Survey crews map quarries, farmland and power lines from sites with no runway, often reached by van. A multicopter covers too little ground on one charge, and a plain aeroplane needs room to land. They need an electric VTOL fixed-wing survey drone: it rises and lands vertically on mown grass, flies its survey lines on the wing, and carries cameras or other sensors that look straight down.

Two people rig it on site and pack it again each day, so no part may be fitted in the wrong place. Anyone near it must be able to stop all motors from reacting, and to disconnect the battery, from the outside or under one hatch. Motors and electronics must be replaceable in a workshop without cutting wires.

The standard camera weighs 0.45 kg and runs on 12 V. Its body is 100 x 74 x 42 mm, with four M3 threads on 80 x 56 mm in its foot, and its lens reaches 35 mm below the foot.

| Item | Target or limit |
|---|---|
| Yearly volume | 120 |
| Payload | 5 kg |
| Mass ready to fly, with standard camera | 13.45 kg at most |
| Take-off mass, full payload | 18 kg at most |
| Span | 3.2 m at most |
| Longest packed piece | 1.8 m at most |
| Cruise / top speed | 75 / 100 km/h |
| Endurance, full payload | 60 min, plus one minute of hover at each end |
| Thrust in hover, full payload | at least 1.5 times the weight |
| Pull-up in flight | 3 g |
| Landing sink, normal / hard | 0.5 / 1.0 m/s, no lasting bend |
| Weather | IP54 |
| Rigging and battery change | by hand, no tools |

The designer's answer:

**1. What the brief asks of the airframe**

At 18 kg the weight is 177 N, or 44 N for each of four rotors. My mass estimate comes out higher, about 20.6 kg (202 N) with full payload and wiring, so I size the load path for that. In a 3 g pull-up each wing then lifts 303 N.

**2. Four rotors to rise, one propeller to travel**

Tilting the lift rotors would save the fifth motor. But a 508 mm propeller with 165 mm pitch, which suits hovering, advances only 0.165 x 7,700 / 60 = 21 m/s at full speed. Top speed is 28 m/s. It would need a coarser or variable pitch, and tilt joints as well. I fix four lift rotors and add a 500 mm pusher of 305 mm pitch, which advances 36 m/s at 7,000 rpm.

A propeller in the nose would sweep in front of the battery hatch and the airspeed tube, so it goes to the tail. The lift rotors stand 920 mm apart across and 818 mm fore and aft. The front discs end 44 mm ahead of the wing; the rear ones pass above its last 27 mm.

**3. A wing for slow flight that still packs**

The two panels total about 0.71 m². At 75 km/h and 18 kg the lift coefficient is 177 / (266 x 0.71) = 0.94. A one-piece 2.9 m wing breaks the packing limit, so it parts at both roots.

- A carbon tube, 25 mm outside and 21 inside, joins the panels. At the root, 303 N x 0.6 m = 182 N m on 770 mm³ gives 236 MPa.
- A smaller rear tube holds the angle. Its sleeve is oval, so the spacing of the tubes needn't be exact.
- An over-centre latch pulls each wing home with 200 N, and the electrical plug mates as the wing slides on.

Past the joiner, carbon caps of 10 x 2 mm on a plywood web carry the bending, at about 160 MPa.

**4. Light skins at 120 a year**

Hand-laid carbon sandwich would be lighter, but each skin occupies its mould for a whole cure. I choose vacuum-formed ASA: 0.5 mm on the wing, 0.7 mm on the tailplane. ASA alone is too soft in twist, so the wing gets a 0.15 mm carbon lining at ±45°, and poured foam stops buckling. Forming needs draft, so the wing and tailplane skins part at their leading edges, and the hull on its centre plane. Whether the extra mass may stay is for the buyer to say.

**5. Arms that fit only their own sockets**

The rotor arms come off for packing. Bolts would need tools, so each arm has a 45 mm spigot, drawn in by an M32 x 1 collar that an O-ring brakes. Two dowels hold the motor upright. Their angle is 60, 90, 120 or 150°, different on each arm. They enter 9 mm before the contacts touch.

A lift propeller of the wrong hand would push down. The screws of clockwise ones are therefore 18 mm apart, those of the others 14 mm, and their motors sit on screw circles of 25 and 30 mm. The pin between holder and arm changes sides too, so a wrong holder would hang its motor under the arm.

Full thrust of 85 N acts 245 mm beyond the plug's sleeve on the longest arm, which makes 21 N m. On a 25 x 23 mm carbon tube that is 48 MPa.

**6. What each axis needs and gets**

| Axis | Need | Available |
|---|---|---|
| Lift rotor | 1.1 N m at about 5,900 rpm in hover; 1.9 N m at 7,700 rpm | 1.3 N m rated, 2.2 N m peak |
| Pusher | up to 7,000 rpm; torque to be tested | 1.2 N m rated, 2.5 N m peak |
| Aileron | 0.33 N m | 0.9 N m rated |
| Elevator | 0.24 N m | 0.8 N m rated |
| Rudder | 0.07 N m | 1.4 N m rated |

The surface loads assume the full pressure of 100 km/h, 473 Pa, spread over the whole surface. All five motors drive their propellers directly, on two ball bearings each. In the lift motors a circlip takes the thrust; the pusher's shaft presses its shoulder on a bearing. At 220 rpm/V a lift motor gives 0.043 N m per amp, so 51 A makes 2.2 N m.

A stalled servo pulls 1.8 / 0.016 = 113 N, 4 mm beside a horn's blade. On 4.6 mm³ that makes 98 MPa, twice what PA12 bears, so the control horns are aluminium.

**7. Twelve cells, and wires that unplug**

With five controllers at their limits the pack must give 4 x 51 + 45 = 249 A at 44.4 V. Half the voltage would double that and the copper with it, so I take a 12-cell, 32 Ah pack. That is still 7.8 A per Ah, more than cells this light usually bear: its maker must confirm it, or the cells must change.

An anti-spark plug under the nose hatch disconnects it. A lit switch on the nose, outside the propellers' discs, keeps all motors from reacting. Wing and tail feeds have separate fuses. The lift motors' leads run inside booms and arms, with in-line plugs, so these drives come out without cutting; the pusher comes off with its bulkhead and plug. Hoses run from the nose tube and a static probe under the chin to the airspeed sensor.

**8. Battery forward, payload under the wing**

The 5.7 kg pack sits in the nose to balance the tail. The camera sits at y 115, near the rotors' midpoint at 106, so changing payload hardly shifts the balance. The belly pan carries the payload and comes off with it, by four cam levers. The rear two lie aft, as the hull is 3.6 mm wider ahead of them and would be in their way.

**9. Landing on three points**

A spring of 7075 aluminium, with a 5 mm bracket and 4 mm blades, avoids dampers. I estimate 8 mm of give at 0.5 m/s, about 3 g, and 430 MPa at 1 m/s. The ventral fin is the third leg; its skid keeps a hanging pusher blade 25 mm off the ground.

**Making**

- Hull, wing and tailplane skins: ASA, vacuum formed and routed. They need draft and open edges.
- Frames, ribs and webs: 3 mm plywood, laser cut with slots that locate each other.
- Hatch covers, sills, fairings and brackets: PA12, printed from powder, because they follow the hull's curves and need no moulds.
- Ailerons and elevator: spruce, routed or sawn.
- Sockets, plugs and collars: 6061 aluminium, turned; motor holders and control horns milled.
- Coolers: 6063 extrusions, sawn and drilled.
- Legs: 7075 sheet, laser cut; the bracket is bent.
- Bought: motors, propellers, controllers, servos, latches, carbon tubes, battery, autopilot, radio, aerials and camera.

**Assembly and service**

1. Slot frames, trays and keel together and bond them into the left hull half; close the right half.
2. Fit fairings, legs, pusher, heat sink and power board.
3. Build each wing on its lower skin, close it, pour the foam, then fit aileron, servo, boom and controllers.
4. Build the arms with their motors; build the tailplane.
5. In the field: push in the two joiner tubes, slide on and latch the wings, screw up the arm collars, hook on the tailplane, tighten its thumb screw and pin the elevator rod.
6. Load payload and battery, plug in, close the nose hatch. On a new aircraft the propellers are screwed on last, and then stay on for packing.

Lift controllers come out under the wing on their cooling plate. The power board lies under a four-screw cover.

**Check**

| Target | Verdict |
|---|---|
| 120 a year | Processes chosen for it; not costed |
| Payload 5 kg | Missed within the take-off limit: about 2.4 kg; the mount is to be tested with 5 kg |
| Ready mass 13.45 kg | Missed: about 16.0 kg estimated |
| Take-off mass 18 kg | Missed: about 20.6 kg estimated |
| Span 3.2 m | Met: 2.90 m |
| Packed piece 1.8 m | Met: 1.62 m, hull with nose tube and pusher motor |
| 75 / 100 km/h | To be tested; at 20.6 kg the cruise lift coefficient is 1.07, close to stall: with 1.3 at most, that comes at 68 km/h |
| 60 min | To be tested: 80% of 1,420 Wh, less 104 Wh for hover, leaves about 1,030 W for an hour |
| Thrust 1.5 | 4 x 85 / 202 = 1.7 calculated; to be tested |
| 3 g | Missed at 100 km/h: it needs a lift coefficient of 606 / (473 x 0.71) = 1.8. Joiner and caps, at 236 and 160 MPa, are still to be compared with their makers' strengths and sized again for the larger wing; complete wing to be tested |
| Sink 0.5 / 1.0 m/s | To be tested: 7075-T6 yields at about 500 MPa, but the 430 MPa must be worked out again at the final mass |
| IP54 | Seals and a breathing membrane fitted; to be tested |
| No tools for rigging and battery | Met for wings, arms, tailplane, battery and belly pan, with the propellers left on and each payload kept on a pan of its own |
| Safe stop, disconnection | Stop missed while rotors turn: nose switch, to be pressed with the rotors at rest, as the nearest disc is 150 mm away. Disconnection met only with the rotors at rest: plug under the hatch, about 180 mm from the nearest disc |
| Standard camera | Met: lens clears its window by 5 mm |
| No part in the wrong place | Met in rigging: coded arms, handed wings. In the workshop, lift propellers, motors and holders fit only their own hand, unless a holder is hung upside down or an arm's tube was glued into its plug for the other hand, as the plug has pin holes on both sides. Missed there for wiring: a wing's two in-line motor plugs are alike, as are all the controllers' supply and motor plugs |
| Replacement without cutting | Met for the lift drives; the rest to be tested |

Weak spots still open: the skins' mass; a centre of gravity estimated 15 mm behind the rotors' midpoint, so no payload may move it further aft; and only 25 mm under a hanging pusher blade, which its controller therefore parks level before landing; if that fails, grass can reach it. Not accepted either: the horns' seats, where a stalled servo's 113 N x 15 mm = 1.7 N m could still tear the spruce, even in flight.

**Next**

The model that follows has none of this yet; all of it holds up the release.

1. Enlarge the wing to at least 606 / (473 x 1.3) = 0.99 m²; work out its added mass and the rear rotors' loss above it.
2. Move the arming switch to a wing tip, about 0.7 m from the nearest disc, and choose a wing plug with contacts for it, as the seven signal contacts are taken.
3. Test the horns and their seats with the servos stalled, and spread the screws' load if the spruce tears.
4. Ask the buyer: may it weigh 16.0 kg ready, plus the larger wing, whatever the payload? And may it take off at 20.6 kg plus that wing, or is a payload under 2.4 kg enough?
5. Key each wing's two in-line plugs, and all the controllers' supply and motor plugs, so that each fits only its own socket. Give each hand its own arm plug, tube and holder, with both pins at distances of their own along the arm.
6. Weigh the first aircraft to find its balance, and lengthen legs and skid until a hanging blade clears mown grass.

design.py (build123d, millimetres) builds the pieces and their assembly, and ends with product, the parts list, where each made piece names the folder of its shop programs. Its other words: bodies: what moves as one, the first standing still; joins: how the copies of a body hold; joints: a tree, each at 0 in the pose drawn; loops: pins that close a linkage; followers: pushed along until they touch; cables: drawn only; order: each copy with the way it comes from, and how far; show: about six seconds of the product at work; bends: pressed aside as the other moves; yearly: how many are made in a year; spec: the ratings, loads, sizes and flows of such a product; drives: what moves each axis; tools: tool points with their payload; balances: it walks, flies, swims or balances. Part 1 of 5:

FILE: design.py
"""Electric lift-plus-cruise survey drone: four lift rotors on two booms, a tail pusher, a T-tail and a ventral rudder."""
import math
from bisect import bisect
from functools import cache

from build123d import *

# x runs to the left wing, y aft from the front aerial, z up from the floor.

SKIN, SHELL, PLY, BOND = 0.7, 1.3, 3, 0.1  # tailplane skin, fuselage skin, frames, glue line
FACE, LAMINATE = {"wing": 0.5, "tail": SKIN}, 0.15  # the formed sheet of a skin, and the carbon that lines the wing's
HALF_GAP = 0.08  # each half of the fuselage stops short of the middle, for its glue
CORNER = 2  # inside corners of routed windows
DRILL_POINT = 0.3  # of the diameter, at 118 degrees
SIDES = (1, -1)  # left, right

# Fuselage rows: y, half width, bottom, top, widest line, fullness above and below it
POD = [(-388, 5, 239, 249, 244, 2, 2), (-380, 18, 226, 266, 244, 2.1, 2.1), (-355, 39, 206, 297, 246, 2.3, 2.4), (-310, 60, 188, 325, 249, 2.5, 2.8),
       (-240, 77, 176, 349, 254, 2.8, 3.3), (-135, 87, 170, 364, 262, 3, 3.8), (0, 90, 170, 372, 272, 3.4, 4), (110, 89, 171, 369, 278, 3.8, 4),
       (230, 83, 176, 354, 278, 3.8, 3.8), (360, 68, 188, 337, 274, 3.4, 3.4), (530, 49, 208, 322, 272, 3, 3), (735, 34, 232, 309, 273, 2.5, 2.5),
       (860, 28, 247, 303, 275, 2, 2), (1138, 28, 247, 303, 275, 2, 2)]
POD_DRAFT = 0.03  # spine and keel line draw out of the moulds
NOSE_Y, NOSE_Z, CONE_END, CONE_R, THRUST_Z = POD[0][0], POD[0][4], POD[-1][0], POD[-1][1], POD[-1][4]
# Fins: slope of the flat flanks, then root and tip as z, leading edge, trailing edge
UPPER_FIN, LOWER_FIN = (0.066, (282, 700, 1092), (405, 868, 1092)), (0.075, (268, 735, 1088), (46, 1010, 1128))
FIN_EDGE, FIN_TOP, FIN_FOOT, FIN_POST_Y = 0.9, 401, 52, 1013
FRONT_POST_Y, FRONT_POST_WAY, LONGERON_NOTCH = 826, (36, 24), 10  # the way passes the tail's leads with their plugs; a notch's degrees each way
BLEND_R, BLEND_SUNK, BLEND_END, BLEND_SLOPE = 10, 0.15, 1118, 0.3
BLEND_YS = {UPPER_FIN: (738.5, 1090), LOWER_FIN: (774.5, 1090)}
FIN_CROP = [(1048, FIN_TOP), (1100, 373)]  # room for the elevator

# Hatches, as side profiles (y, z) with the radius of their corners
HATCHES = {"nose": ([(-84, 420), (-84, 314), (-334, 277), (-382, 357)], 10), "centre": ([(250, 400), (250, 338), (48, 358), (48, 400)], 10),
           "rear": ([(470, 360), (470, 308), (345, 318), (345, 360)], 10), "bay": ([(-5, 140), (-5, 263), (245, 263), (245, 140)], 10),
           "radio": ([(579, 190), (575, 219), (705, 234), (709, 190)], 6)}
SEAM, RIM, SEAL_GAP, SILL, SILL_LAP, SILL_WIDE = 0.5, 1.6, 1.5, 4, 10, 8
COVER_SCREWS = {"centre": ((52, 16), (54, 187)), "rear": ((49, 16), (38, 110)), "radio": ((19, 12), (15, 119))}  # x, and distance along the sill
WELL_FLOOR, LUG_DEEP, RADIO, RADIO_Y, RADIO_SEAL = 2.5, 5, (26, 70, 14), 70, 1.0
COVER_HOLE, WELL_D = 3.7, 6.4  # 0.7 of play at shank and head, for the scatter of two printed hole patterns
RADIO_LAND, RADIO_EDGE = 1, ((26.2, 5), (21.3, 126))  # the least thickness of the radio plate's long edges; their half width, and distance along the sill
RADIO_COOLER, RADIO_PAD, RADIO_FIN, RADIO_FIN_XS, RADIO_SCREWS = (40, 86, 1.6), 20, (1.2, 4), (4.2, 11.8, 19.4), ((0, -25), (0, 25))
FAN, FAN_SINK, FAN_Y, FAN_SCREWS = (25, 10), (50, 2, 11), 7, ((0, -19), (0, 19))  # side and depth; length, base and height of its sink
DISH_AT, DISH_D, DISH_DEEP = (27, 240), 28, 4  # the finger hollow in the belly pan's left flank
BAY_SCREW_YS, BAY_SCREW_Z, WASHER_T, NOSE_LATCH_Y, LATCH_PIN_DEEP = (55, 215), 273, 0.5, -322, 13
BOLT_THROW, BOLT_SCREWS, BOLT_SCREW_SEAT, CAM_PIVOT = 3.5, [(x, y) for x in (-5.5, 5.5) for y in (-13, -5)], -1.2, 4.5
# Strips bonded inside the fuselage's skin: the angle round it from the left flank, from, to, width
SEAM_STRIPS = {"Back": (90, 265, 333, 16), "Spine": (90, 546, 734, 16), "Chin": (270, -364, -290, 16), "Belly": (270, 265, 568, 16), "Boom": (270, 717, 770, 16)}
LONGERONS, LONGERON_RUN, STRIP_T, LONGERON_T = (35, -35, 145, 215), (493, 866, 8), 0.5, 1

# Wing, from its root's leading edge and its flat underside
ROOT, DIHEDRAL = (94, -10, 300.5), 1.1
WING_LEN, WING_BEND, WING_RISE, ROOT_CHORD, WING_SWEEP, WING_TAPER = 1357, 1230, 36, 325, 0.015, 0.089
WING_TIP = (165, 50)  # set-back of leading and trailing edge at the very tip
NOSE_SLOPE = 1.2  # the nose leaves the parting at 50 degrees
UNDERSIDE, NOSE_SHARE, THICKNESS = 0.036, 0.25, {"wing": 0.1185, "tail": 0.117}  # the section is flat behind a quarter of its chord
AILERON = ((722, 62), (1219, 44))  # x and chord at both ends
RIB_XS = (0, 130, 339, 390, AILERON[0][0] - PLY, 965, AILERON[1][0])  # the third and fourth flank the boom
BEAD, LINER_T, CORE_DENSITY = 5, 3, 24  # depth of the epoxy in a leading edge, foam sheet in the wiring bay, kg/m3 of the poured foam
BEAD_ENDS = {"wing": 1330, "tail": 405}  # where the tips grow too thin for it
WIRE_Z, WIRE_WINDOWS, SERVO_LEAD_AT = 17, ((139.5, 160.5), (164.5, 188)), (166.5, 10.8)
WIRE_WINDOW_ZS, LEAD_PLUG, WING_LEAD_PLUGS, ARM_LEAD_PLUG_Y = (7, 21.5), (12, 14, 16), ((285, 151), (285, 181)), 72  # in-line plugs, which pass every way of their leads
FOAM_PORT, FOAM_VENT, JOINER_FLOAT = 10, 4, 2  # the last at each end of a joiner
SPAR_SHARE, CAP_W, CAP_T, SLOT = 0.3, 10, 2, PLY + 0.3
JOINERS = ((74, 22.4, 25, 21, 2), (205, 15, 12, 10, 1))  # y, z, outside, inside, the rib that it ends in
REAR_SLEEVE, REAR_BORE = (16.6, 15.2), (13.6, 12.25)  # oval, so that the joiners' spacing is free
CRADLE_LEN, CRADLE_H = 60, 14
CRADLE_XS = (PLY + 1, RIB_XS[2] - CRADLE_LEN - 1)
PLUG_AT, PLUG_W, PLUG_H, PLUG_FLOAT = (165, 15), 36, 13, 2  # wing connector, and the rubber that its socket floats in
LATCH_Y, LATCH_FLOOR, LATCH_LEN, LATCH_W, LATCH_SCREW = 125, 28.5, 60, 24, (53, 4.5)
PLUG_FLANGE = (48, 20, 2, 3.6)  # the socket's flange: width, height, and both faces behind its mouth
LATCH_PIVOT, BAIL_PIN, BAIL_X, BAIL_WIRE, LEVER_END, CATCH_THROW = (18, 5.5), (30, 3.05), 7.75, 2, 47, 2.2
ROOT_PLATE, EYE_Y = 1.5, 100
FAIRING = ((-ROOT_PLATE, 0), (-10, 2), (-20, 6), (-32, 12), (-48, 22))  # x, flare
COOLER_AT, COOLER, COOLER_WINDOW, COOLER_PITCH = (188, 184), 78, 60, 69
ESC_Y, ESC_SCREW_X, COOLER_RING_T, COOLER_BOSS, COOLER_SEAL = 14.5, 20, 2.5, 8.5, 3
COOLER_BASE, COOLER_FIN, COOLER_FIN_XS = 2, (1.2, 8), (2.2, 6.6, 11, 15.4, 24.6, 29.6, 38.4)
LIFT_ESC, PUSH_ESC_CASE, ESC_PLUG, ESC_PLUG_OFF = (27, 56, 12), (28, 84, 13), (22, 10, 7), 8

# Tailplane, from its centre's leading edge and its flat underside
TAIL_AT, TAIL_LEN, TAIL_BEND, TAIL_RISE, TAIL_CHORD, TAIL_SWEEP, TAIL_THIN = (0, 867, 405), 428, 358, 16, 226, 0.33, 0.66
TAIL_TIP = (56, 10)
TAIL_NOSE, ELEVATOR_HALF, ELEVATOR_CHORD, KNOB_Y, KNOB_SEAT = 24, 351, 38, 153, 15
TAIL_TUBE, TAIL_TUBE_AT, TAIL_RIB_XS, TAIL_FOAM_HOLE = 6, (135, 5.7), (135, 270, ELEVATOR_HALF), (155, 4.8)
TAIL_PORT_Y, TAIL_PORT_D, TAIL_FOAM_ZS, TAIL_VENT = 93, 12, (3, 8), (3, 3.7)
HOOK_HALF, HOOK_YS, HOOK_ZS, HOOK_SLIDE, SEAT_HALF, KNOB_LEN, KNOB_INSERT = 12, (36, 46, 52), (4.5, 11), 7, 20, 25, 8
HOOK_PLAY, HOOK_PAD, HOOK_PAD_SUNK, KNOB_RING, KNOB_GROOVE = 0.7, (18, 5, 3), 1.7, (3.8, 1.5), (6.4, 2)  # pad and ring are squeezed 20%
RUDDER_ZS, RUDDER_CHORD, SKID_Y, SADDLE_FOOT = (84, 220), 45, 1082, 389
SKID_FOOT = (24, 36, 4)  # spreads the tail's weight on turf
HINGE_GAP, END_GAP, HINGE_V, TAPE_W, TAPE_T = 0.5, 1.5, 30, 15, 0.5

# Servo bays, from the inside of the skin, in the plane of the servo's arm
AILERON_SERVO, ELEVATOR_SERVO, RUDDER_SERVO, ELEVATOR_HORN_X = (902, 135), (958, 370), (982, 148), -18
SERVO_CASE, SERVO_T, SERVO_ARM, SERVO_COVER, COVER_T = (4, 37, -27, 8), 12, 16, (-11, 45, -33, 15), 1
SERVO_SWING = 11.2  # half of the slot for the arm
SERVO_PLUG, SERVO_LEAD = (7, -22, 3), (-9.5, 10)  # the room for the servo's plug, and the lead's hole in it
SERVO_SCREWS = [(x, y) for x in (-7.5, 41.5) for y in (-29.5, 11.5)]
HORN_AFT, HORN_EYE, BALL_W, LINK_IN = 14, (-14, -15), 6, 6  # the eye lies under the hinge
LINK_GRIP, CLIP_WIRE = BALL_W + 4 + 2 * BOND, 0.5  # over the elevator's forked horn

# Booms: an arm's own z runs outward from the mouth of its socket
BOOM_AT, TUBE_D, TUBE_BORE, ARM_BORE = (366, -13), 25, 22, 23
MOUTH_YS, HUB_YS = (-24, 338), (-303, 515)
SADDLE_D, SADDLE_SPLIT, SADDLE_SCREW_X, SADDLE_SCREW_YS, WIRE_SLOT = 29, 160, 19, (111, 208), (120, 204)
HUMP = ((0, 1.6), (12, 4), (28, 8), (46, 10.5), (70, 11))  # ahead of the rear socket, height
LOCK_THREAD, LOCK_PITCH, LOCK_LEN, SOCKET_BODY, SOCKET_NECK, SOCKET_LEN = 32, 1, 14, 30, 22, 56
SPIGOT_D, SPIGOT_LEN, WIRE_BORE, KEY_R, KEY_D, KEY_IN, KEY_OUT = 19, 45, 15.1, 12.4, 3, 4, 16
KEY_CODES = (60, 90, 120, 150)  # each arm's second dowel, in degrees from its first
CONTACT_SEAT, CONTACT_FLANGE, CONTACT_LEN = 48.5, 1.5, 7
PIN_D, SOCKET_PIN_Z, PLUG_PIN_ZS, HOLDER_PIN_Y = 2, -52.5, (-39, 24), 52  # pins and set screws that clock each round joint
FLANGE_D, FLANGE_T, SLEEVE_D, SLEEVE_END = 30.4, 6, 27.4, 34
KEY_HOLES, O_RING, O_GROOVE_D, O_GROOVE_ZS = (3.1, 3.4), (27, 1.5), 29.8, (8, 10)  # the ring is squeezed 20%
COLLAR_D, COLLAR_ENDS, COLLAR_BAND, FLUTES, FLUTE_D, FLUTE_DEEP = 36, (-16, 14), 7, 10, 10, 0.6
CUP_D, CUP_BORE, CUP_ZS, FLOOR_Z, RING_D, RING_BORE = 68, 65, (1, 20), 4, 55, 51
NECK_HALF, NECK_YS, NECK_D, LUG_HALF, LUG_Z, CLAMP_YS, CLAMP_Z = 15, (39, 66), 29, 6, -24, (49, 60), -19.5
SLIT_W, SLIT_SAW, SLIT_AT, LEAD_D, LEAD_Y, VENT_D, VENT_R = 1.5, 50, (54, -31), 16, 18, 10, 19.5
RING_Z, NECK_BLEND, TUBE_STOP, TUBE_SEAT, EASE, HOLDER_SEAT = -20, 5.5, 36, 7, 0.5, 25.1
# Motors: outside, top of the bell, top of the hub, base and its height, its screw circle and thread, shaft, bearing outside and width
MOTORS = {"lift": (62, 24, 28, 40, 4, 25, 3, 6, 15, 5), "pusher": (58, 44, 48, 54, 7, 30, 4, 8, 19, 6)}
STATOR_TEETH, MAGNETS, SHAFT_ENDS = 24, 28, {"lift": 8, "pusher": 27}
CIRCLIPS, CIRCLIP_Z = {"lift": (5.7, 0.7), "pusher": (7.6, 0.8)}, 0.95  # DIN 471 for each shaft: groove and thickness; its face toward the lower bearing
# Propellers: hub diameter, height and bore, then rows of radius, chord, blade angle, thickness
LIFT_PROP = (28, 7, 6, [(9, 18, 4, 5), (32, 24, 18, 4.5), (60, 43, 21, 3.6), (90, 48, 18, 3.2), (140, 42, 12, 2.6), (200, 29, 9, 1.8), (238, 19, 7, 1.3), (254, 11, 6, 1)])
PUSH_PROP = (32, 14, 8, [(9, 16, 25, 9), (35, 25, 45, 8), (70, 37, 35, 6), (115, 40, 23, 4.5), (165, 33, 16, 3.2), (215, 22, 13, 2.2), (240, 14, 12, 1.6), (250, 7, 11, 1.2)])
PROP_SCREW_R, PROP_PLATE_T, PUSHER_ANGLE = {-1: 9, 1: 7}, 2, 23  # the first by the propeller's hand, so that a wrong one doesn't fit
PROP_HANDS, HAND_STEP = (-1, 1, 1, -1), 2.5  # clockwise is -1, in the order of the arms; an anticlockwise lift motor's screws lie further out by the step
BULKHEAD_T, BULKHEAD_SKIRT, BULKHEAD_BORE, BULKHEAD_SCREW, BULKHEAD_EYE, BULKHEAD_LEAD = 3, 13, 43, 7, 14, 12
LEAD_R, HULL_VENT, CONE_RING, MOTOR_WIRE = 14.8, 6, (2, 40), 4.5
SINK_FINS, SINK_RIM, SINK_ESC_ZS = (9, 18, 27, 36), 11, (35, 89)
SINK_YS, SINK_ARC, SINK_BASE, SINK_FIN, SINK_PAD, SINK_SCREW_IN = (868, 992), 46, 2, 9, (21, 15), 7

# Inside the fuselage
FRAME_YS, SIDE_X, SIDE_LOW, DECK_Z, DECK_T, TRAY_Z, TRAY_T = (-267, -24, 262, 490), 62, 268, 276, 1.5, 252, 2
FRAME_WINDOWS = ([(54, 205, 320)], [(52, 202, 326)], [(50, 264, 334), (46, 198, 242)], [(32, 262, 308), (28, 220, 244)])  # half width, from, to
TRAY_TAB, SIDE_TAB, SIDE_HOLE, DECK_TABS = 20, (290, 318), (65, 246), ((92, 122), (200, 230))
BATTERY, BATTERY_AT, STRAP_YS, STRAP_W = (104, 205, 128), (0, -265, 192), (-220, -115), 20
STOP_HIGH, STOP_CHEEK, STOP_ROOM, STOP_FOAM = 13, 40, 3.5, 5
MAIN_AT, MAIN_PLUG, MAIN_FLANGE, MAIN_SCREW = (64, -120, 298), (24, 12, 20, 16), (-6, -3.5), 17.5
SWITCH_Y, SWITCH_D, SWITCH_SEAT, HOSE_X = -322, 8, 4.5, 62
BOARD, BOARD_T, BOARD_Y, BOARD_HOLES, STANDOFF = (100, 88), 1.6, 132, (45, 39), 8
BOARD_PLUGS = {"left": (30, -1.5), "right": (-30, -1.5), "tail": (0, 2), "spare": (-27, 37), "feed": (-9, 37), "radio": (9, 37), "servo": (27, 37), "payload": (42, -17)}
OUTLET_TURNS, OUTLET_POLE, OUTLET_HOLE, OUTLET = {"left": 90, "right": 90, "tail": 0}, 6, 7.2, (24, 12, 12, 16)  # two 7 mm poles, 12 apart
PLUG_GRIP = 0.02  # a plug that friction holds is this much over its socket on each side
TERMINALS = {"plus": (-12, -33), "minus": (33, -33)}  # further apart than their lugs can reach
TERMINAL_H, TERMINAL_HOLE, LUG_T, LUG_BARREL = 7.5, 7.2, 1.5, (10, 16)
RECEIVER_AT, RECEIVER_HOLES = (27, 222), (14, 11)
CARRIER_Y, CARRIER_HOLES, DAMPER_H = 407, (27, 35), 8
CAMERA_Y, CAMERA_Z, CAMERA_POSTS, CAMERA_HOLES, PORT_D, PORT_Z = 115, 214, (58, 46), (40, 28), 48, 174
PAN_RIB_T, PAN_RIB_DEEP, PAN_RIB_Z, PAN_RIB_R = 2, 11, 206, 12  # the belly pan's ribs: thickness, depth on the flanks, top over the floor, and the radius between

# Aerials and probes
ANTENNA_YS, ANTENNA_D, ANTENNA_H, SMA = (0, 528), 22, 60, 6.35  # SMA bulkhead thread, 1/4-36
WHIP_Y, WHIP_SEAT, WHIP_D, WHIP_LEN = 17, 6.5, 11, 120  # the link aerial hangs from the radio's plate
JACK_FLATS, JACK_SEAT, PITOT_D, HOSE_OFF = 8, -4.5, 5, 1.55
PROBE_Y, PROBE_TIP, PROBE_Z, PROBE_D = -279, -350, 168, 5  # the static probe under the chin
PROBE_PORT_Y, PROBE_STEM = -322, 12  # at its ports the pressure is within 0.09 of the dynamic one of ambient, from 0 to 8 degrees of incidence

# Legs: bracket and blades are one leaf spring, which gives 8 mm and 3 g at a sink of 0.5 m/s, and reaches 430 MPa at 1 m/s
LEG_Y, LEG_W, LEG_T, BRACKET_T, LEG_TOP, LEG_FLAT, LEG_BEND_R, LEG_ANGLE, LEG_LAP = -44, 36, 4, 5, 168, 42, 28, 68, 48
LEG_SCREW_X, LEG_SCREW_Y, LEG_BOLTS, LEG_BLOCK_TOP = 35, 9, (14, 38), 183
LEG_BLOCK_FRONT, LEG_TENON, KEEL_END, BEARER_X, BEARER_FRONT = -92, (20, 177, 184), -62, 42.5, -255

CUT, KEEP = Mode.SUBTRACT, Mode.INTERSECT
SHARES = [(k / 20) ** 2 for k in range(21)]  # of the chord, close at the nose
SKIN_SHARES = [0.1 * k / 20 + 0.9 * u for k, u in enumerate(SHARES)]


# ---------------------------------------------------------------- features

def pad(x0, x1, y0, y1, z0, z1, r=0, mode=Mode.ADD, on=Plane.XY):
    """A rectangle with corners of radius r, extruded from z0 to z1."""
    with BuildSketch(on.offset(min(z0, z1))) as outline:
        with Locations(((x0 + x1) / 2, (y0 + y1) / 2)):
            RectangleRounded(abs(x1 - x0), abs(y1 - y0), r) if r else Rectangle(abs(x1 - x0), abs(y1 - y0))
    extrude(outline.sketch, abs(z1 - z0), dir=on.z_dir, mode=mode)


def rounds(places, d, z0, z1, mode=Mode.ADD, on=Plane.XY):
    """Bosses or holes of one diameter, from z0 to z1."""
    with BuildSketch(on.offset(min(z0, z1))) as circles:
        with Locations(*places):
            Circle(d / 2)
    extrude(circles.sketch, abs(z1 - z0), dir=on.z_dir, mode=mode)


def prism(points, z0, z1, mode=Mode.ADD, on=Plane.XY):
    with BuildSketch(on.offset(min(z0, z1))) as outline:
        Polygon(*points, align=None)
    extrude(outline.sketch, abs(z1 - z0), dir=on.z_dir, mode=mode)


def hexagon(across, z0, z1, mode=Mode.ADD, on=Plane.XY):
    with BuildSketch(on.offset(z0)) as outline:
        RegularPolygon(across / 2, 6, major_radius=False)
    extrude(outline.sketch, z1 - z0, dir=on.z_dir, mode=mode)


def turned(points, mode=Mode.ADD):
    """A profile of (radius, z), revolved about z."""
    with BuildSketch(Plane.XZ) as profile:
        Polygon(*points, align=None)
    revolve(profile.sketch, Axis.Z, mode=mode)


def blind(place, d, deep, lead_in=0.0):
    """A drilled hole from z = 0, with its lead-in and the drill's point."""
    r, up = d / 2, math.copysign(1, deep)
    with BuildSketch(Plane.XZ.shift_origin((place[0], 0, 0)).offset(-place[1])) as profile:
        Polygon((0, 0), *[(r + lead_in, 0)] * bool(lead_in), (r, up * lead_in), (r, deep), (0, deep + up * DRILL_POINT * d), align=None)
    revolve(profile.sketch, Axis((*place, 0), (0, 0, 1)), mode=CUT)


def window(x0, x1, y0, y1, r=0, mode=CUT):
    """A rectangle in the sketch that is open."""
    with Locations(((x0 + x1) / 2, (y0 + y1) / 2)):
        RectangleRounded(abs(x1 - x0), abs(y1 - y0), r, mode=mode) if r else Rectangle(abs(x1 - x0), abs(y1 - y0), mode=mode)


def holes(places, d, mode=CUT):
    with Locations(*places):
        Circle(d / 2, mode=mode)


def rounded(points, r, mode=CUT):
    """A polygon with round corners in the sketch that is open."""
    face = Face(Wire.make_polygon(points))
    add(face.fillet_2d(r, face.vertices()), mode=mode)


def counterbore(place, d):
    """For a cap screw that comes down the place's z, with the top of its head at the origin."""
    with Locations(place):
        Cylinder(d * 0.55, 30, mode=CUT)
        with Locations((0, 0, -d)):
            Cylinder(d * 1.05, d * 2, align=(Align.CENTER, Align.CENTER, Align.MIN), mode=CUT)


def spline(points):
    return Edge.make_spline([Vector(p) for p in points], parameters=list(range(len(points))))


def outline_of(*runs):
    """A closed wire: each run of points is a spline, each single point a corner, and lines join them."""
    edges = []
    for run, after in zip(runs, runs[1:] + runs[:1]):
        edges += [spline(run)] if len(run) > 1 else []
        edges.append(Edge.make_line(run[-1], after[0]))
    return Wire(edges)


def even(a, b, count, crowd=0):
    """From a to b in steps, which may crowd toward b."""
    return [a + (b - a) * (k / count) * (1 + crowd * (1 - k / count)) for k in range(count + 1)]


def corners(x, y, about=(0, 0)):
    return [(about[0] + a * x, about[1] + b * y) for b in (-1, 1) for a in SIDES]


def circle_of(radius, count=4, start=45):
    return [(radius * math.cos(math.radians(start + 360 * k / count)), radius * math.sin(math.radians(start + 360 * k / count))) for k in range(count)]


def frame(origin, z, y):
    """A place with its z along z, and its y as near to y as can be."""
    return Plane(origin, x_dir=Vector(y).cross(Vector(z)), z_dir=z).location


def toward(a, b, up=(0, 0, 1)):
    """A place at a, with its y pointing to b."""
    y = (Vector(b) - Vector(a)).normalized()
    return frame(a, Vector(up) - y * y.dot(Vector(up)), y)


def sided(side, place):
    """A place on the left, or its image on the right."""
    p = Plane(place)
    flip = lambda v: Vector(side * v.X, v.Y, v.Z)
    return frame(flip(p.origin), flip(p.z_dir), flip(p.y_dir))


def both(*places):
    return [sided(side, place) for side in SIDES for place in places]


def spot(place, *point):
    return (place * Pos(*point)).position


def way(place, *direction):
    return spot(place, *direction) - place.position


def right_hand(part):
    return mirror(part, Plane.YZ)


ALONG_Y = Plane((0, 0, 0), x_dir=(1, 0, 0), z_dir=(0, -1, 0))  # sketches in (x, z); its depth runs forward
DOWN = Rot(0, 180, 0)


# ---------------------------------------------------------------- the outer shape

def curve(rows, at):
    """The row at a place between the given ones, on smooth curves that never overshoot."""
    k = min(max(bisect([r[0] for r in rows], at) - 1, 0), len(rows) - 2)
    rate = lambda j: [(b - a) / (rows[j + 1][0] - rows[j][0]) for a, b in zip(rows[j], rows[j + 1])]
    slope = lambda j: rate(0) if j == 0 else rate(j - 1) if j == len(rows) - 1 else [2 * p * q / (p + q) if p * q > 0 else 0 for p, q in zip(rate(j - 1), rate(j))]
    h = rows[k + 1][0] - rows[k][0]
    t = (at - rows[k][0]) / h
    return [(1 + 2 * t) * (1 - t) ** 2 * a + t * (1 - t) ** 2 * h * p + t * t * (3 - 2 * t) * b + t * t * (t - 1) * h * q
            for a, b, p, q in zip(rows[k], rows[k + 1], slope(k), slope(k + 1))]


def pod_points(y, inset=0.0, count=42):
    """The fuselage's outline (x, z) at y, at a depth under the paint."""
    def point(at, turn):
        _, half, low, high, mid, above, below = curve(POD, at)
        c, s = math.cos(turn), math.sin(turn)
        n, tall = (above, high - mid) if s > 0 else (below, mid - low)
        r = (abs(c) ** n + abs(s) ** n) ** (-1 / n)
        return Vector(half * r * c, at, mid + (tall - POD_DRAFT * min(n - 2, 1) * half * r * abs(c)) * r * s)
    points = []
    for k in range(count):
        turn = math.tau * k / count
        normal = (point(y + 0.5, turn) - point(y - 0.5, turn)).cross(point(y, turn + 0.01) - point(y, turn - 0.01)).normalized()
        p = point(y, turn) - Vector(normal.X, 0, normal.Z) * (inset / (1 - normal.Y ** 2))
        points.append((p.X, p.Z))
    return points


@cache
def pod(inset=0.0, front=-400, back=1200):
    """The fuselage without its fins, or the room at a depth under its skin; from front to back at least."""
    def section(y):
        points = [Vector(x, y, z) for x, z in pod_points(y, inset)]
        half = len(points) // 2
        runs = points[:half + 1], points[half:] + points[:1]
        rise = lambda run, k, j: Vector(0, 0, run[j].Z - run[k].Z)
        return Wire([Edge.make_spline(run, [rise(run, 0, 1), rise(run, -2, -1)], parameters=list(range(half + 1)), scale=False) for run in runs])
    tip, shoulder = [NOSE_Y + max(inset, 0), -384, -378] * (inset < 2) + [-371, -363, -355], POD[5][0]
    body = [*even(shoulder, CONE_END, 42)[:-1], CONE_END + abs(inset)]
    runs = [tip, even(tip[-1], -283, 6), even(-283, shoulder, 7), *(body[k:k + 8] for k in range(0, 42, 7))]
    return lofted(section, [run for run in runs if run[-1] > front and run[0] < back], "Y")


def on_top(y):
    """A place on the fuselage's spine, with z square to it."""
    return toward((0, y, curve(POD, y)[3]), (0, y + 1, curve(POD, y + 1)[3]))


def nose_fill(u):
    return math.sqrt(1 - max(1 - u / NOSE_SHARE, 0) ** 4)


def fin_edges(fin, z):
    _, (z0, a0, b0), (z1, a1, b1) = fin
    t = (z - z0) / (z1 - z0)
    return a0 + (a1 - a0) * t, b0 + (b1 - b0) * t


def fin_half(fin, y, z):
    """Half of a fin's thickness on its flat flanks."""
    return FIN_EDGE + fin[0] * (fin_edges(fin, z)[1] - y)


@cache
def fin_body(fin, inset=0.0):
    """A fin, or the room inside it, a little longer than it is trimmed."""
    def section(z):
        front, rear = fin_edges(fin, z)
        edge = 0.15 if inset else FIN_EDGE
        front, rear = front + 1.6 * inset, rear - (inset - FIN_EDGE + edge) / fin[0]
        half = lambda u: (edge + fin[0] * (rear - front) * (1 - u)) * nose_fill(u)
        return outline_of([(side * half(u), front + (rear - front) * u, z) for side, shares in ((1, SHARES[::-1]), (-1, SHARES[1:])) for u in shares])
    root, tip = fin[1][0], fin[2][0]
    shift = math.copysign(inset, tip - root)
    return Solid.make_loft([section(root + shift), section(tip + shift)], True)


def fin_blend(fin, inset=0.0):
    """Rounds the corners between a fin and the tail boom, and runs out behind the fin."""
    up, (_, (z0, front, _), (z1, tip, _)) = 1 if fin is UPPER_FIN else -1, fin
    def quarter(y, depth):
        points = pod_points(y, depth, 120)
        return [Vector(points[up * k]) for k in range(31)]
    def arc(y, sunk):
        crest = z0 + (z1 - z0) * (y - front) / (tip - front)
        fill = lambda z: nose_fill(max(y - fin_edges(fin, z)[0], 0) / (fin_edges(fin, z)[1] - fin_edges(fin, z)[0]))
        high = min(abs(crest - THRUST_Z), 60, CONE_R + BLEND_SLOPE * (BLEND_END - y))
        side = [(max(fin_half(fin, y, z), 0.6) * fill(z), z) for z in even(THRUST_Z, THRUST_Z + up * high, 300, 1)]
        touch = lambda p: min(side, key=lambda q: math.dist(q, (p.X, p.Y)))
        centres, feet = quarter(y, sunk - BLEND_R), quarter(y, 0)
        gaps = [math.dist(touch(p), (p.X, p.Y)) - BLEND_R + sunk for p in centres]
        k = next(k for k, gap in enumerate(gaps) if gap < 0)
        centre, foot = (run[k] + (run[k - 1] - run[k]) * (gaps[k] / (gaps[k] - gaps[k - 1])) for run in (centres, feet))
        r = BLEND_R + 1.2 * inset  # the wall is thicker here
        start, end = (math.atan2(up * (centre.Y - z), centre.X - x) for x, z in (touch(centre), (foot.X, foot.Y)))
        start = max(start, math.acos(min((centre.X - 0.1) / r, 1)))
        return [(centre.X - r * math.cos(a), centre.Y - up * r * math.sin(a)) for a in even(start, end, 4)]
    def section(y, points):
        return outline_of([(x, y, z) for x, z in points], [(0, y, THRUST_Z)], [(-x, y, z) for x, z in points[::-1]])
    first, *rest = *even(POD[-2][0], BLEND_YS[fin][0], 12, 0.7)[::-1], *even(POD[-2][0], BLEND_YS[fin][1], 8)[1:], *even(BLEND_YS[fin][1], BLEND_END, 4)[1:-1]
    run_out = [(p.X, p.Y) for p in quarter(BLEND_END, 0.3 + inset)[29:24:-1]]
    return Solid.make_loft([section(first, arc(first, 0.3)), *(section(y, arc(y, BLEND_SUNK)) for y in rest), section(BLEND_END, run_out)], True)


def flank(fin, side, y, z, depth=0.0):
    """A place on a fin's flat flank, with z pointing into the fin and y aft."""
    at = lambda y, z: Vector(side * (fin_half(fin, y, z) - depth), y, z)
    aft = at(y + 1, z) - at(y, z)
    return frame(at(y, z), aft.cross(at(y, z + 1) - at(y, z)) * -side, aft)


def plan(part, x):
    """At x along a wing or the tailplane: leading edge, chord, rise of the tip, share of the thickness, and the straight trailing edge."""
    if part == "wing":
        length, bend, rise, tip, thin = WING_LEN, WING_BEND, WING_RISE, WING_TIP, 1
        front, back = WING_SWEEP * x, ROOT_CHORD + (WING_SWEEP - WING_TAPER) * x
    else:
        length, bend, rise, tip, thin, x = TAIL_LEN, TAIL_BEND, TAIL_RISE, TAIL_TIP, TAIL_THIN, abs(x)
        front, back = TAIL_SWEEP * (x - TAIL_NOSE / 2 if x > TAIL_NOSE else x * x / TAIL_NOSE / 2), TAIL_CHORD
    t = max((x - bend) / (length - bend), 0)
    nose, heel = tip[0] * t ** 5, tip[1] * t ** 3.5
    return front + nose, back + heel - front - nose, rise * t ** 2.5, thin * (1 - 0.9 * t ** 3), back


def parting(part, x, y):
    """The height at which the upper and lower skins meet."""
    _, _, rise, _, back = plan(part, x)
    return FACE[part] + rise + UNDERSIDE * (1 if part == "wing" else TAIL_THIN) * (back - y)


def hollow(part, x, y, up):
    """The inside of the upper (1) or lower (-1) skin: a flat-bottomed section of nearly 12%."""
    front, chord, _, thick, _ = plan(part, x)
    u = (y - front) / chord
    height = NOSE_SLOPE * u / math.hypot(1, plan(part, x + 0.5)[0] - plan(part, x - 0.5)[0])
    if u > 1e-6:
        below = UNDERSIDE * (1 - u) * nose_fill(u)
        true = 10 * THICKNESS[part] * (0.2969 * u ** 0.5 - 0.126 * u - 0.3516 * u * u + 0.2843 * u ** 3 - 0.1036 * u ** 4) - below if up > 0 else below
        height = true / (1 + (true / height) ** 4) ** 0.25
    return parting(part, x, y) + up * chord * thick * height


def top_at(part, x, y, inset=0.0, up=1):
    """The height of the outside, or of what lies a depth under it."""
    slopes = [(hollow(part, x + a, y + b, up) - hollow(part, x - a, y - b, up)) * 5 for a, b in ((0.1, 0), (0, 0.1))]
    return hollow(part, x, y, up) + up * (FACE[part] - inset) * math.hypot(1, *slopes)


def skin_points(part, x, up, inset=0.0, shares=SKIN_SHARES):
    """A surface as (y, z), from nose to trailing edge."""
    front, chord = plan(part, x)[:2]
    return [(front + chord * u, top_at(part, x, front + chord * u, inset, up)) for u in shares]


def stations(part):
    """Runs of sections that are lofted in one go: straight panels, and curved tips at steps that crowd toward their ends."""
    if part == "wing":
        return [[0, WING_BEND], even(WING_BEND, WING_LEN, 18, 0.7)]
    half = [[TAIL_NOSE, TAIL_BEND], even(TAIL_BEND, TAIL_LEN, 14, 0.6)]
    return [[-x for x in run[::-1]] for run in half[::-1]] + [even(-TAIL_NOSE, TAIL_NOSE, 4)] + half


def lofted(section, runs, along="X"):
    """One solid through several runs of sections that meet end to end."""
    faces = [Face(section(runs[0][0])), Face(section(runs[-1][-1]))]
    for run in runs:
        faces += [f for f in Solid.make_loft([section(x) for x in run], len(run) == 2).faces() if getattr(f.bounding_box(optimal=False).size, along) > 0.5]
    return Solid(Shell(faces)).fix()


def skin_body(part, up):
    """An upper or lower skin with its upturned tip, before it is trimmed."""
    def section(x):
        shares = [SKIN_SHARES] if up > 0 else [[NOSE_SHARE * u for u in SKIN_SHARES[::2]], [1]]
        outer, inner = ([[(x, *p) for p in skin_points(part, x, up, inset, run)] for run in shares] for inset in (0, FACE[part]))
        return outline_of(*outer, *(run[::-1] for run in inner[::-1]))
    return lofted(section, stations(part))


def foil_face(part, x, inset, shares=SKIN_SHARES):
    """A section as a sketch in (y, z)."""
    return Face(outline_of(skin_points(part, x, 1, inset, shares), skin_points(part, x, -1, inset, shares)[::-1]))


def rib_face(part, x):
    """The room between the skins, from behind the nose's bead to where it is 3 high."""
    chord, thick = plan(part, x)[1], plan(part, x)[3]
    first, last = (BEAD + BOND) / chord / thick, 1 - 13 / chord / thick
    return foil_face(part, x, SKIN + BOND, [(first ** 0.5 + (last ** 0.5 - first ** 0.5) * k / 20) ** 2 for k in range(21)])


def room(part, x0, x1):
    return Solid.make_loft([(Plane.YZ.offset(x) * rib_face(part, x)).outer_wire() for x in (x0, x1)], True)


@cache
def opening(name, grow=0.0):
    """All that lies within a hatch's side profile, right across the fuselage."""
    points, radius = HATCHES[name]
    with BuildPart() as part:
        with BuildSketch(Plane.YZ) as profile:
            Polygon(*points, align=None)
            fillet(profile.vertices(), radius)
            if grow:
                offset(amount=grow)
        extrude(amount=120, both=True)
    return part.part


# ---------------------------------------------------------------- places

WING = Pos(*ROOT) * Rot(0, -DIHEDRAL, 0)
WINGS = both(WING)
TAIL = Pos(*TAIL_AT)
BOOM_X, _, BOOM_Z = spot(WING, BOOM_AT[0], 0, BOOM_AT[1])
BOOM_YS = (MOUTH_YS[0] + SOCKET_NECK, MOUTH_YS[1] - SOCKET_NECK)
BOOM_PIN_YS = (MOUTH_YS[0] - SOCKET_PIN_Z, MOUTH_YS[1] + SOCKET_PIN_Z)
PYLON = WING * Pos(BOOM_AT[0], 0, 0)
ARMS = both(*(frame((BOOM_X, y, BOOM_Z), (0, out, 0), (0, 0, 1)) for y, out in zip(MOUTH_YS, (-1, 1))))  # left front, left rear, right front, right rear
HOLDERS = both(*(Pos(BOOM_X, y, BOOM_Z) * Rot(0, 0, turn) for y, turn in zip(HUB_YS, (0, 180))))
LIFT_MOTORS = [at * Pos(0, 0, FLOOR_Z) for at in HOLDERS]
LIFT_PROPS = [at * Pos(0, 0, MOTORS["lift"][2]) for at in LIFT_MOTORS]
BULKHEAD = frame((0, CONE_END, THRUST_Z), (0, 1, 0), (0, 0, 1))
PUSH_MOTOR = BULKHEAD * Pos(0, 0, BULKHEAD_T)
PUSH_PROP_TOP = PUSH_MOTOR * Pos(0, 0, MOTORS["pusher"][2] + PUSH_PROP[1]) * Rot(0, 0, PUSHER_ANGLE - 90)
BULKHEAD_SCREWS = [BULKHEAD * frame((x, y, -BULKHEAD_SCREW), (x, y, 0), (0, 0, 1)) for x, y in circle_of(CONE_R)]
SINK, SINK_LEN, SINK_R = frame((0, SINK_YS[0], THRUST_Z), (0, 1, 0), (0, 0, 1)), SINK_YS[1] - SINK_YS[0], CONE_R + BOND + SINK_BASE
SINK_RING_ZS = (SINK_SCREW_IN, SINK_LEN - SINK_SCREW_IN)
JOINER_AT = [spot(WING, 0, y, z) for y, z, *_ in JOINERS]
WING_PLUG = frame(spot(WING, 0, *PLUG_AT), (1, 0, 0), (0, 0, 1))
LATCH = WING * Pos(0, LATCH_Y, LATCH_FLOOR) * Rot(0, 0, -90)
LATCH_SCREWS = [(side * LATCH_SCREW[1], LATCH_SCREW[0]) for side in SIDES]
SADDLE_SCREWS = [(side * SADDLE_SCREW_X, y) for y in SADDLE_SCREW_YS for side in SIDES]
COOLER_SCREWS = corners(COOLER_PITCH / 2, COOLER_PITCH / 2)
ESC_SCREWS = corners(ESC_SCREW_X, ESC_Y)
COOLER_PLACE = WING * Pos(*COOLER_AT, 0)
ANTENNAS = [on_top(y) for y in ANTENNA_YS]
NOSE_LATCH = on_top(NOSE_LATCH_Y)
PROBE = toward(*((0, y, curve(POD, y)[2]) for y in (PROBE_Y, PROBE_Y + 1)), (0, 0, -1))
MAIN_SOCKET = Pos(*MAIN_AT) * Rot(0, 0, 90)
MAIN_SCREWS = circle_of(MAIN_SCREW, 2, 0)
TRAY_UNDER = BATTERY_AT[2] - TRAY_T - BOND
SWITCH = frame((curve(POD, SWITCH_Y)[1], SWITCH_Y, curve(POD, SWITCH_Y)[4]), (1, curve(POD, SWITCH_Y - 0.5)[1] - curve(POD, SWITCH_Y + 0.5)[1], 0), (0, 0, 1))
LEAD_HOLE, VENT_HOLE = circle_of(LEAD_R, 2)
TRIO, HALL_AT = circle_of(0.58 * MOTOR_WIRE, 3, 90), (0, -3.7)  # a motor's three phases in a bundle, and its Hall sensor's lead
LEG_SCREWS = corners(LEG_SCREW_X, LEG_SCREW_Y, (0, LEG_Y))
BOARD_Z = DECK_Z + STANDOFF
BOARD_PLACE = Pos(0, BOARD_Y, BOARD_Z)
BOARD_POSTS = corners(*BOARD_HOLES, (0, BOARD_Y))
RECEIVER_POSTS = [(side * RECEIVER_AT[0] + k * RECEIVER_HOLES[0], RECEIVER_AT[1] + k * RECEIVER_HOLES[1]) for side in SIDES for k in (-1, 1)]
DAMPERS = corners(*CARRIER_HOLES, (0, CARRIER_Y))
CARRIER = Pos(0, CARRIER_Y, TRAY_Z + TRAY_T + DAMPER_H)

CAMERA = Pos(0, CAMERA_Y, CAMERA_Z)
BAY_SCREWS = [frame((curve(POD, y)[1] + 0.3, y, BAY_SCREW_Z), (1, 0, 0), (0, 1, 0)) for y in BAY_SCREW_YS]


def motor_screws(kind, hand=-1):
    return circle_of(MOTORS[kind][5] / 2 + HAND_STEP * (hand > 0), start=45 * (kind == "lift"))


def key_places(k):
    """The two dowels of an arm's joint."""
    return [*circle_of(KEY_R, 1, 90), *circle_of(KEY_R, 1, 90 + KEY_CODES[k])]


def sill_place(name):
    """The front end of a cover's sill, with z pointing out of the fuselage."""
    front, back = sorted(HATCHES[name][0][1:3])
    return toward((0, *front), (0, *back), (0, 0, -1 if name == "radio" else 1))


def cover_screws(name):
    return [(side * x, y) for x, y in COVER_SCREWS[name] for side in SIDES]


def spar_y(x):
    return plan("wing", x)[0] + SPAR_SHARE * plan("wing", x)[1]


def hinge_y(x):
    """The aileron's hinge line; the rear spar follows it to the root."""
    (x0, c0), (x1, c1) = AILERON
    return plan("wing", x)[4] - c0 - (c1 - c0) * (x - x0) / (x1 - x0)


def rear_spar_y(x):
    return hinge_y(x) - HINGE_GAP - PLY / 2 - BOND


def cap_under(x):
    return top_at("wing", x, spar_y(x), SKIN + BOND) - CAP_T


def sleeve_z(k, x):
    """The joiners lie level, so they sink in the rising wing."""
    return JOINERS[k][1] - x * math.tan(math.radians(DIHEDRAL))


def rudder_hinge(z, side=1, aft=0.0):
    y = fin_edges(LOWER_FIN, z)[1] - RUDDER_CHORD + aft
    return Vector(side * fin_half(LOWER_FIN, y, z), y, z)


SLEEVE_LENS = [RIB_XS[last] + 4 + JOINER_FLOAT for *_, last in JOINERS]
SPAR_XS = (PLY + 0.2, RIB_XS[-1] - 0.2)
ELEVATOR_Y = TAIL_CHORD - ELEVATOR_CHORD
AILERON_HINGE = toward((AILERON[0][0], hinge_y(AILERON[0][0]), 0), (AILERON[1][0], hinge_y(AILERON[1][0]), 0)) * Rot(0, 0, 90)  # x along the hinge, y aft
AILERON_HORN = AILERON_HINGE * Pos(AILERON_SERVO[0] - AILERON[0][0], HORN_AFT, 0)
RUDDER_AXIS = rudder_hinge(RUDDER_ZS[1]) - rudder_hinge(RUDDER_ZS[0])
RUDDER_INWARD = [way(flank(LOWER_FIN, side, *RUDDER_SERVO), 0, 0, 1) for side in SIDES]
RUDDER_TAPE = frame(rudder_hinge(sum(RUDDER_ZS) / 2), RUDDER_INWARD[0], RUDDER_INWARD[0].cross(RUDDER_AXIS))

# Left aileron, right aileron, elevator, rudder: the servo's bay, the side that its case lies on, the horn, and the side away from the horn's ball
BAYS = [*both(WING * Pos(*AILERON_SERVO, SKIN + BOND / 2)), flank(UPPER_FIN, -1, *ELEVATOR_SERVO, SHELL + BOND / 2), flank(LOWER_FIN, -1, *RUDDER_SERVO, SHELL + BOND)]
HANDS = (1, -1, 1, -1)
HORNS = [*both(WING * AILERON_HORN), TAIL * Pos(ELEVATOR_HORN_X, ELEVATOR_Y + HORN_AFT, 0),
         frame(rudder_hinge(RUDDER_SERVO[1] + 2, -1, HORN_AFT), RUDDER_INWARD[1], RUDDER_AXIS.cross(RUDDER_INWARD[1]))]
HORN_HANDS = (1, -1, 1, -1)
HORN_SCREW_ZS = (11.1, 11.1, 5, 5.9)  # where the heads lie, just under the far face
SHAFTS = [bay * Pos(0, 0, SERVO_T / 2) for bay in BAYS]
ARM_BALLS = [at * frame((-hand * (0.5 + BALL_W / 2), 0, -SERVO_ARM), (-hand, 0, 0), (0, 1, 0)) for at, hand in zip(SHAFTS, HANDS)]
HORN_BALLS = [at * frame((-hand * (1 + BALL_W / 2), *HORN_EYE), (-hand, 0, 0), (0, 1, 0)) for at, hand in zip(HORNS, HORN_HANDS)]
ARM_LINKS = [toward(a.position, b.position, way(a, 0, 0, 1)) for a, b in zip(ARM_BALLS, HORN_BALLS)]
HORN_LINKS = [toward(b.position, a.position, way(b, 0, 0, 1)) for a, b in zip(ARM_BALLS, HORN_BALLS)]
ROD_LENS = [(a.position - b.position).length - 2 * LINK_IN for a, b in zip(ARM_BALLS, HORN_BALLS)]

# A leg, from the end of its bracket's bend: y runs down the leg, z outward
LEG = Pos(LEG_FLAT, LEG_Y, LEG_TOP - BRACKET_T - LEG_BEND_R) * Rot(0, LEG_ANGLE, 0) * Pos(0, 0, LEG_BEND_R + BRACKET_T) * Rot(0, 0, -90)
LEG_LEN = LEG.position.Z / math.sin(math.radians(LEG_ANGLE))
LEG_BOLT_PLACES = [(side * LEG_SCREW_Y, y) for y in LEG_BOLTS for side in SIDES]


# ---------------------------------------------------------------- skins

def servo_window(bay, hand):
    x0, x1, y0, y1 = SERVO_COVER
    pad(hand * (x0 - 0.4), hand * (x1 + 0.4), y0 - 0.4, y1 + 0.4, -4, 2, 3, CUT, Plane(bay))


def hinge_notch(points, z0, z1, on=Plane.XY):
    with BuildSketch(on.offset(z0)) as notch:
        Polygon(*points, align=None)
        fillet(notch.vertices(), CORNER)
    extrude(notch.sketch, z1 - z0, dir=on.z_dir, mode=CUT)


def aileron_notch():
    (x0, _), (x1, _) = AILERON
    hinge_notch([(x0, hinge_y(x0) - HINGE_GAP), (x1, hinge_y(x1) - HINGE_GAP), (x1, ROOT_CHORD), (x0, ROOT_CHORD)], -5, 50)


def elevator_notch():
    pad(-ELEVATOR_HALF, ELEVATOR_HALF, ELEVATOR_Y - HINGE_GAP, TAIL_CHORD + 20, -5, 30, CORNER, CUT)


def wing_openings(up):
    """What is cut out of the upper (1) or lower (-1) skin, and out of its laminate."""
    aileron_notch()
    if up > 0:
        pad(-10, LATCH_LEN, LATCH_Y - LATCH_W / 2, LATCH_Y + LATCH_W / 2, 20, 50, 3, CUT)
        return
    servo_window(Pos(*AILERON_SERVO, SKIN), 1)
    (x, y), half = COOLER_AT, COOLER_WINDOW / 2 + COOLER_SEAL
    pad(x - half, x + half, y - half, y + half, -2, 4, 6, CUT)
    rounds(corners(COOLER_PITCH / 2, COOLER_PITCH / 2, COOLER_AT), 2.5, -2, 4, CUT)
    pad(BOOM_AT[0] - 7, BOOM_AT[0] + 7, *WIRE_SLOT, -2, 4, 6, CUT)  # motor leads
    rounds([(BOOM_AT[0] + x, y) for x, y in SADDLE_SCREWS], 3.4, -2, 4, CUT)


@cache
def make_wing_top():
    with BuildPart() as part:
        add(skin_body("wing", 1))
        wing_openings(1)
    return part.part


@cache
def make_wing_bottom():
    with BuildPart() as part:
        add(skin_body("wing", -1))
        wing_openings(-1)
    return part.part


@cache
def make_laminate(up):
    """Carbon sheet with its fibres at 45 degrees, bonded inside a skin from root to tip rib: with the nose and the webs it is the wing's torsion box"""
    ends = (0.2, RIB_XS[-1] + PLY)
    first, last = (BEAD + 1) / plan("wing", ends[1])[1], 0.96
    run = lambda to: [u * u for u in even(first ** 0.5, to ** 0.5, 20)]
    def section(x):
        shares = [run(last)] if up > 0 else [run(NOSE_SHARE), [last]]
        outer, inner = ([[(x, *p) for p in skin_points("wing", x, up, inset, part)] for part in shares] for inset in (SKIN - LAMINATE, SKIN))
        return outline_of(*outer, *(points[::-1] for points in inner[::-1]))
    with BuildPart() as part:
        add(Solid.make_loft([section(x) for x in ends], True))
        wing_openings(up)
    return part.part


def make_right_laminate(up):
    return right_hand(make_laminate(up))


def make_right_wing_top():
    return right_hand(make_wing_top())


def make_right_wing_bottom():
    return right_hand(make_wing_bottom())


def make_tail_top():
    with BuildPart() as part:
        add(skin_body("tail", 1))
        elevator_notch()
        rounds([(0, KNOB_Y)], 14.6, 0, 30, CUT)
    return part.part


def make_tail_bottom():
    with BuildPart() as part:
        add(skin_body("tail", -1))
        elevator_notch()
        rounds([(0, KNOB_Y)], 4.5, -2, 6, CUT)
        rounds([(0, TAIL_PORT_Y)], TAIL_PORT_D, -2, 6, CUT)  # the foam is poured in here; the saddle covers it
        pad(-HOOK_HALF - 1, HOOK_HALF + 1, HOOK_YS[0] - HOOK_SLIDE - 1.5, HOOK_YS[1] + 1, -2, 6, CORNER, CUT)
    return part.part


@cache
def fuselage_body(inset=0.0):
    with BuildPart() as part:
        add(pod(inset))
        for shape in (fin_blend, fin_body):
            for fin in (LOWER_FIN, UPPER_FIN):
                add(shape(fin, inset))
    return part.part


def rudder_notch(grow=0.0):
    low, high = RUDDER_ZS[0] - grow, RUDDER_ZS[1] + grow
    return [(rudder_hinge(low).Y - HINGE_GAP - grow, low), (CONE_END + 20, low), (CONE_END + 20, high), (rudder_hinge(high).Y - HINGE_GAP - grow, high)]


def fuselage_drillings():
    """The holes that don't lie along x, in the left half: place (z points outward) and diameter."""
    legs = [(frame((x, y, LEG_TOP), (0, 0, -1), (0, 1, 0)), 4.5) for x, y in LEG_SCREWS if x > 0]
    pitot = frame((0, NOSE_Y, NOSE_Z), (0, -1, 0), (0, 0, 1))
    return [(pitot, PITOT_D + BOND), (PROBE, PROBE_D + BOND), *((at, 6.5) for at in ANTENNAS), *legs, *((at, 3.4) for at in BULKHEAD_SCREWS if at.position.X > 0)]


@cache
def half_shell():
    """Half of the pod, tail boom and both fins, with its hatches."""
    with BuildPart() as part:
        add(fuselage_body())
        pad(HALF_GAP, 120, NOSE_Y - 10, CONE_END + 10, FIN_FOOT, FIN_TOP, mode=KEEP)
        add(fuselage_body(SHELL), mode=CUT)
        for name in HATCHES:
            add(opening(name), mode=CUT)
        prism([*FIN_CROP, (FIN_CROP[1][0], FIN_TOP + 5), (FIN_CROP[0][0], FIN_TOP + 5)], -5, 30, CUT, Plane.YZ)
        hinge_notch(rudder_notch(), -5, 20, Plane.YZ)
        for at, (_, _, d, *_) in zip(JOINER_AT, JOINERS):
            rounds([(at.Y, at.Z)], d + 2.3, 50, 100, CUT, Plane.YZ)
        _, y, z = WING_PLUG.position
        pad(y - PLUG_W / 2 - 1, y + PLUG_W / 2 + 1, z - PLUG_H / 2 - 1, z + PLUG_H / 2 + 1, 50, 100, CORNER, CUT, Plane.YZ)
        rounds([(y, BAY_SCREW_Z) for y in BAY_SCREW_YS], 4.5, 50, 100, CUT, Plane.YZ)
        for at, d in fuselage_drillings():
            rounds([(0, 0)], d, -8, 2, CUT, Plane(at))
    return part.part


def make_left_half():
    """The left half also has the arming switch, on the nose, where it is seen and reached from ahead"""
    with BuildPart() as part:
        add(half_shell())
        rounds([(0, 0)], SWITCH_D + 0.3, -8, 2, CUT, Plane(SWITCH))
    return part.part


def make_right_half():
    """The right half also has the two servo bays and the heat sink's window."""
    with BuildPart() as part:
        add(half_shell())
        mirror(about=Plane.YZ, mode=Mode.REPLACE)
        for bay, hand in zip(BAYS[2:], HANDS[2:]):
            servo_window(bay, hand)
        pad(SINK_YS[0] - 1, SINK_YS[1] + 1, THRUST_Z - SINK_PAD[1] - 1, THRUST_Z + SINK_PAD[1] + 1, -40, -18, CORNER, CUT, Plane.YZ)
    return part.part


def make_strip(angle, y0, y1, width, thick=STRIP_T):
    """Bonded inside the skin. On the seam it stands out of the left half, and the right half laps it"""
    def section(y):
        middle, runs = angle * 2, []
        for inset in (SHELL + BOND, SHELL + BOND + thick):
            points = pod_points(y, inset, 720)
            reach = lambda step: next(n for n in range(180) if math.dist(points[middle], points[middle + step * n]) >= width / 2)
            runs.append([(points[k][0], y, points[k][1]) for k in (middle + step * round(reach(step) * share) for step, share in ((-1, 1), (-1, 0.5), (1, 0), (1, 0.5), (1, 1)))])
        return outline_of(runs[0], runs[1][::-1])
    with BuildPart() as part:
        add(Solid.make_loft([section(y) for y in even(y0, y1, max(round((y1 - y0) / 25), 6))]))
    return part.part


def make_fin_bead(fin):
    """Thickened epoxy behind the seam in a fin's leading edge"""
    zs = (THRUST_Z + 38, SADDLE_FOOT - 1) if fin is UPPER_FIN else (THRUST_Z - 48, FIN_FOOT + 6)
    with BuildPart() as part:
        add(fin_body(fin, SHELL + BOND))
        prism([(fin_edges(fin, z)[0] + aft, z) for aft, run in ((-5, zs), (2 * BEAD, zs[::-1])) for z in run], -20, 20, KEEP, Plane.YZ)
    return part.part


# ---------------------------------------------------------------- wing

def rib_holes(k):
    """What the foam and its lance pass through: the nose, the room between the spars outboard of the boom, and the trailing edge inboard of the aileron.
    In the root rib they are the fill ports, each with a vent beside it."""
    x = RIB_XS[k] + PLY / 2
    top = lambda y: top_at("wing", x, y, SKIN)
    nose, tail = plan("wing", x)[0] + 0.12 * plan("wing", x)[1], rear_spar_y(x) + 16
    holes([(nose, top(nose) / 2 + 1)], 0.55 * top(nose))
    if x < AILERON[0][0] - PLY:
        holes([(tail, (top(tail) + SKIN) / 2)], FOAM_PORT)
    else:
        rib_window(x, rear_spar_y(x) - 10)
    if k == 0:
        holes([(y, parting("wing", x, y) + 2) for y in (nose - 20, tail + 25)], FOAM_VENT)


def rib_window(x, back):
    front, top = spar_y(x) + 12, lambda y: top_at("wing", x, y, SKIN) - 4.5
    rounded([(front, 5.5), (back, 5.5), (back, top(back)), (front, top(front))], CORNER)


def web_holes(k):
    """Along the wing, and their size: the holes that let the foam through the main (0) or the rear web. Each outer bay has one at its inner end, which is
    uppermost while the foam rises; in the rear web those open into the aileron's gap, as port and vent."""
    if k:
        return [*even(RIB_XS[3], RIB_XS[4], 4)[1:-1], *(x + 12 for x in RIB_XS[3:6])], 6
    return [x for a, b in zip(RIB_XS[3:], RIB_XS[4:]) for x in even(a + 20, b, 5)[:-1]], 12


@cache
def make_rib(k):
    """Slotted from above for the spar webs, and notched for their caps"""
    x = RIB_XS[k] + PLY / 2
    main, rear = spar_y(x), rear_spar_y(x)
    with BuildPart() as part:
        with BuildSketch(Plane.YZ):
            add(rib_face("wing", x + PLY / 2))
            if 0 < k < len(RIB_XS) - 1:
                for low, high in ((0, SKIN + CAP_T + 2 * BOND), (cap_under(x) - BOND, 60)):
                    window(main - CAP_W / 2 - 0.2, main + CAP_W / 2 + 0.2, low, high)
                window(main - SLOT / 2, main + SLOT / 2, web_half(0, x), 60)
                if x > AILERON[0][0]:
                    window(rear - SLOT / 2, ROOT_CHORD, 0, 60)
                else:
                    window(rear - SLOT / 2, rear + SLOT / 2, web_half(1, x), 60)
            if k == 0:
                window(PLUG_AT[0] - PLUG_W / 2 - BOND, PLUG_AT[0] + PLUG_W / 2 + BOND, PLUG_AT[1] - PLUG_H / 2 - 0.15, PLUG_AT[1] + PLUG_H / 2 + 0.15)
                window(LATCH_Y - LATCH_W / 2, LATCH_Y + LATCH_W / 2, LATCH_FLOOR, 60)
            if k < len(RIB_XS) - 1:
                rib_holes(k)
            if k == 1:
                rib_window(x, JOINERS[1][0] - 13)
            if k == 2:
                for ends in WIRE_WINDOWS:
                    window(*ends, *WIRE_WINDOW_ZS, 3)
            if k == 3:
                holes([SERVO_LEAD_AT], 3)
            if k <= JOINERS[0][4]:
                holes([(JOINERS[0][0], sleeve_z(0, x))], JOINERS[0][2] + 2.3)
            if k <= JOINERS[1][4]:
                with Locations((JOINERS[1][0], sleeve_z(1, x))):
                    SlotOverall(*(size + 0.3 for size in REAR_SLEEVE), mode=CUT)
        extrude(amount=PLY / 2, both=True)
    return part.part


def web_ends(k, x):
    """Foot and top of the main (0) or the rear spar's web."""
    return (SKIN + BOND, top_at("wing", x, rear_spar_y(x) + PLY / 2, SKIN + BOND)) if k else (SKIN + CAP_T + 2 * BOND, cap_under(x) - BOND)


def web_half(k, x):
    return round(sum(web_ends(k, x)) / 2)


def web_place(k):
    return toward(*((x, (spar_y, rear_spar_y)[k](x), 0) for x in SPAR_XS))
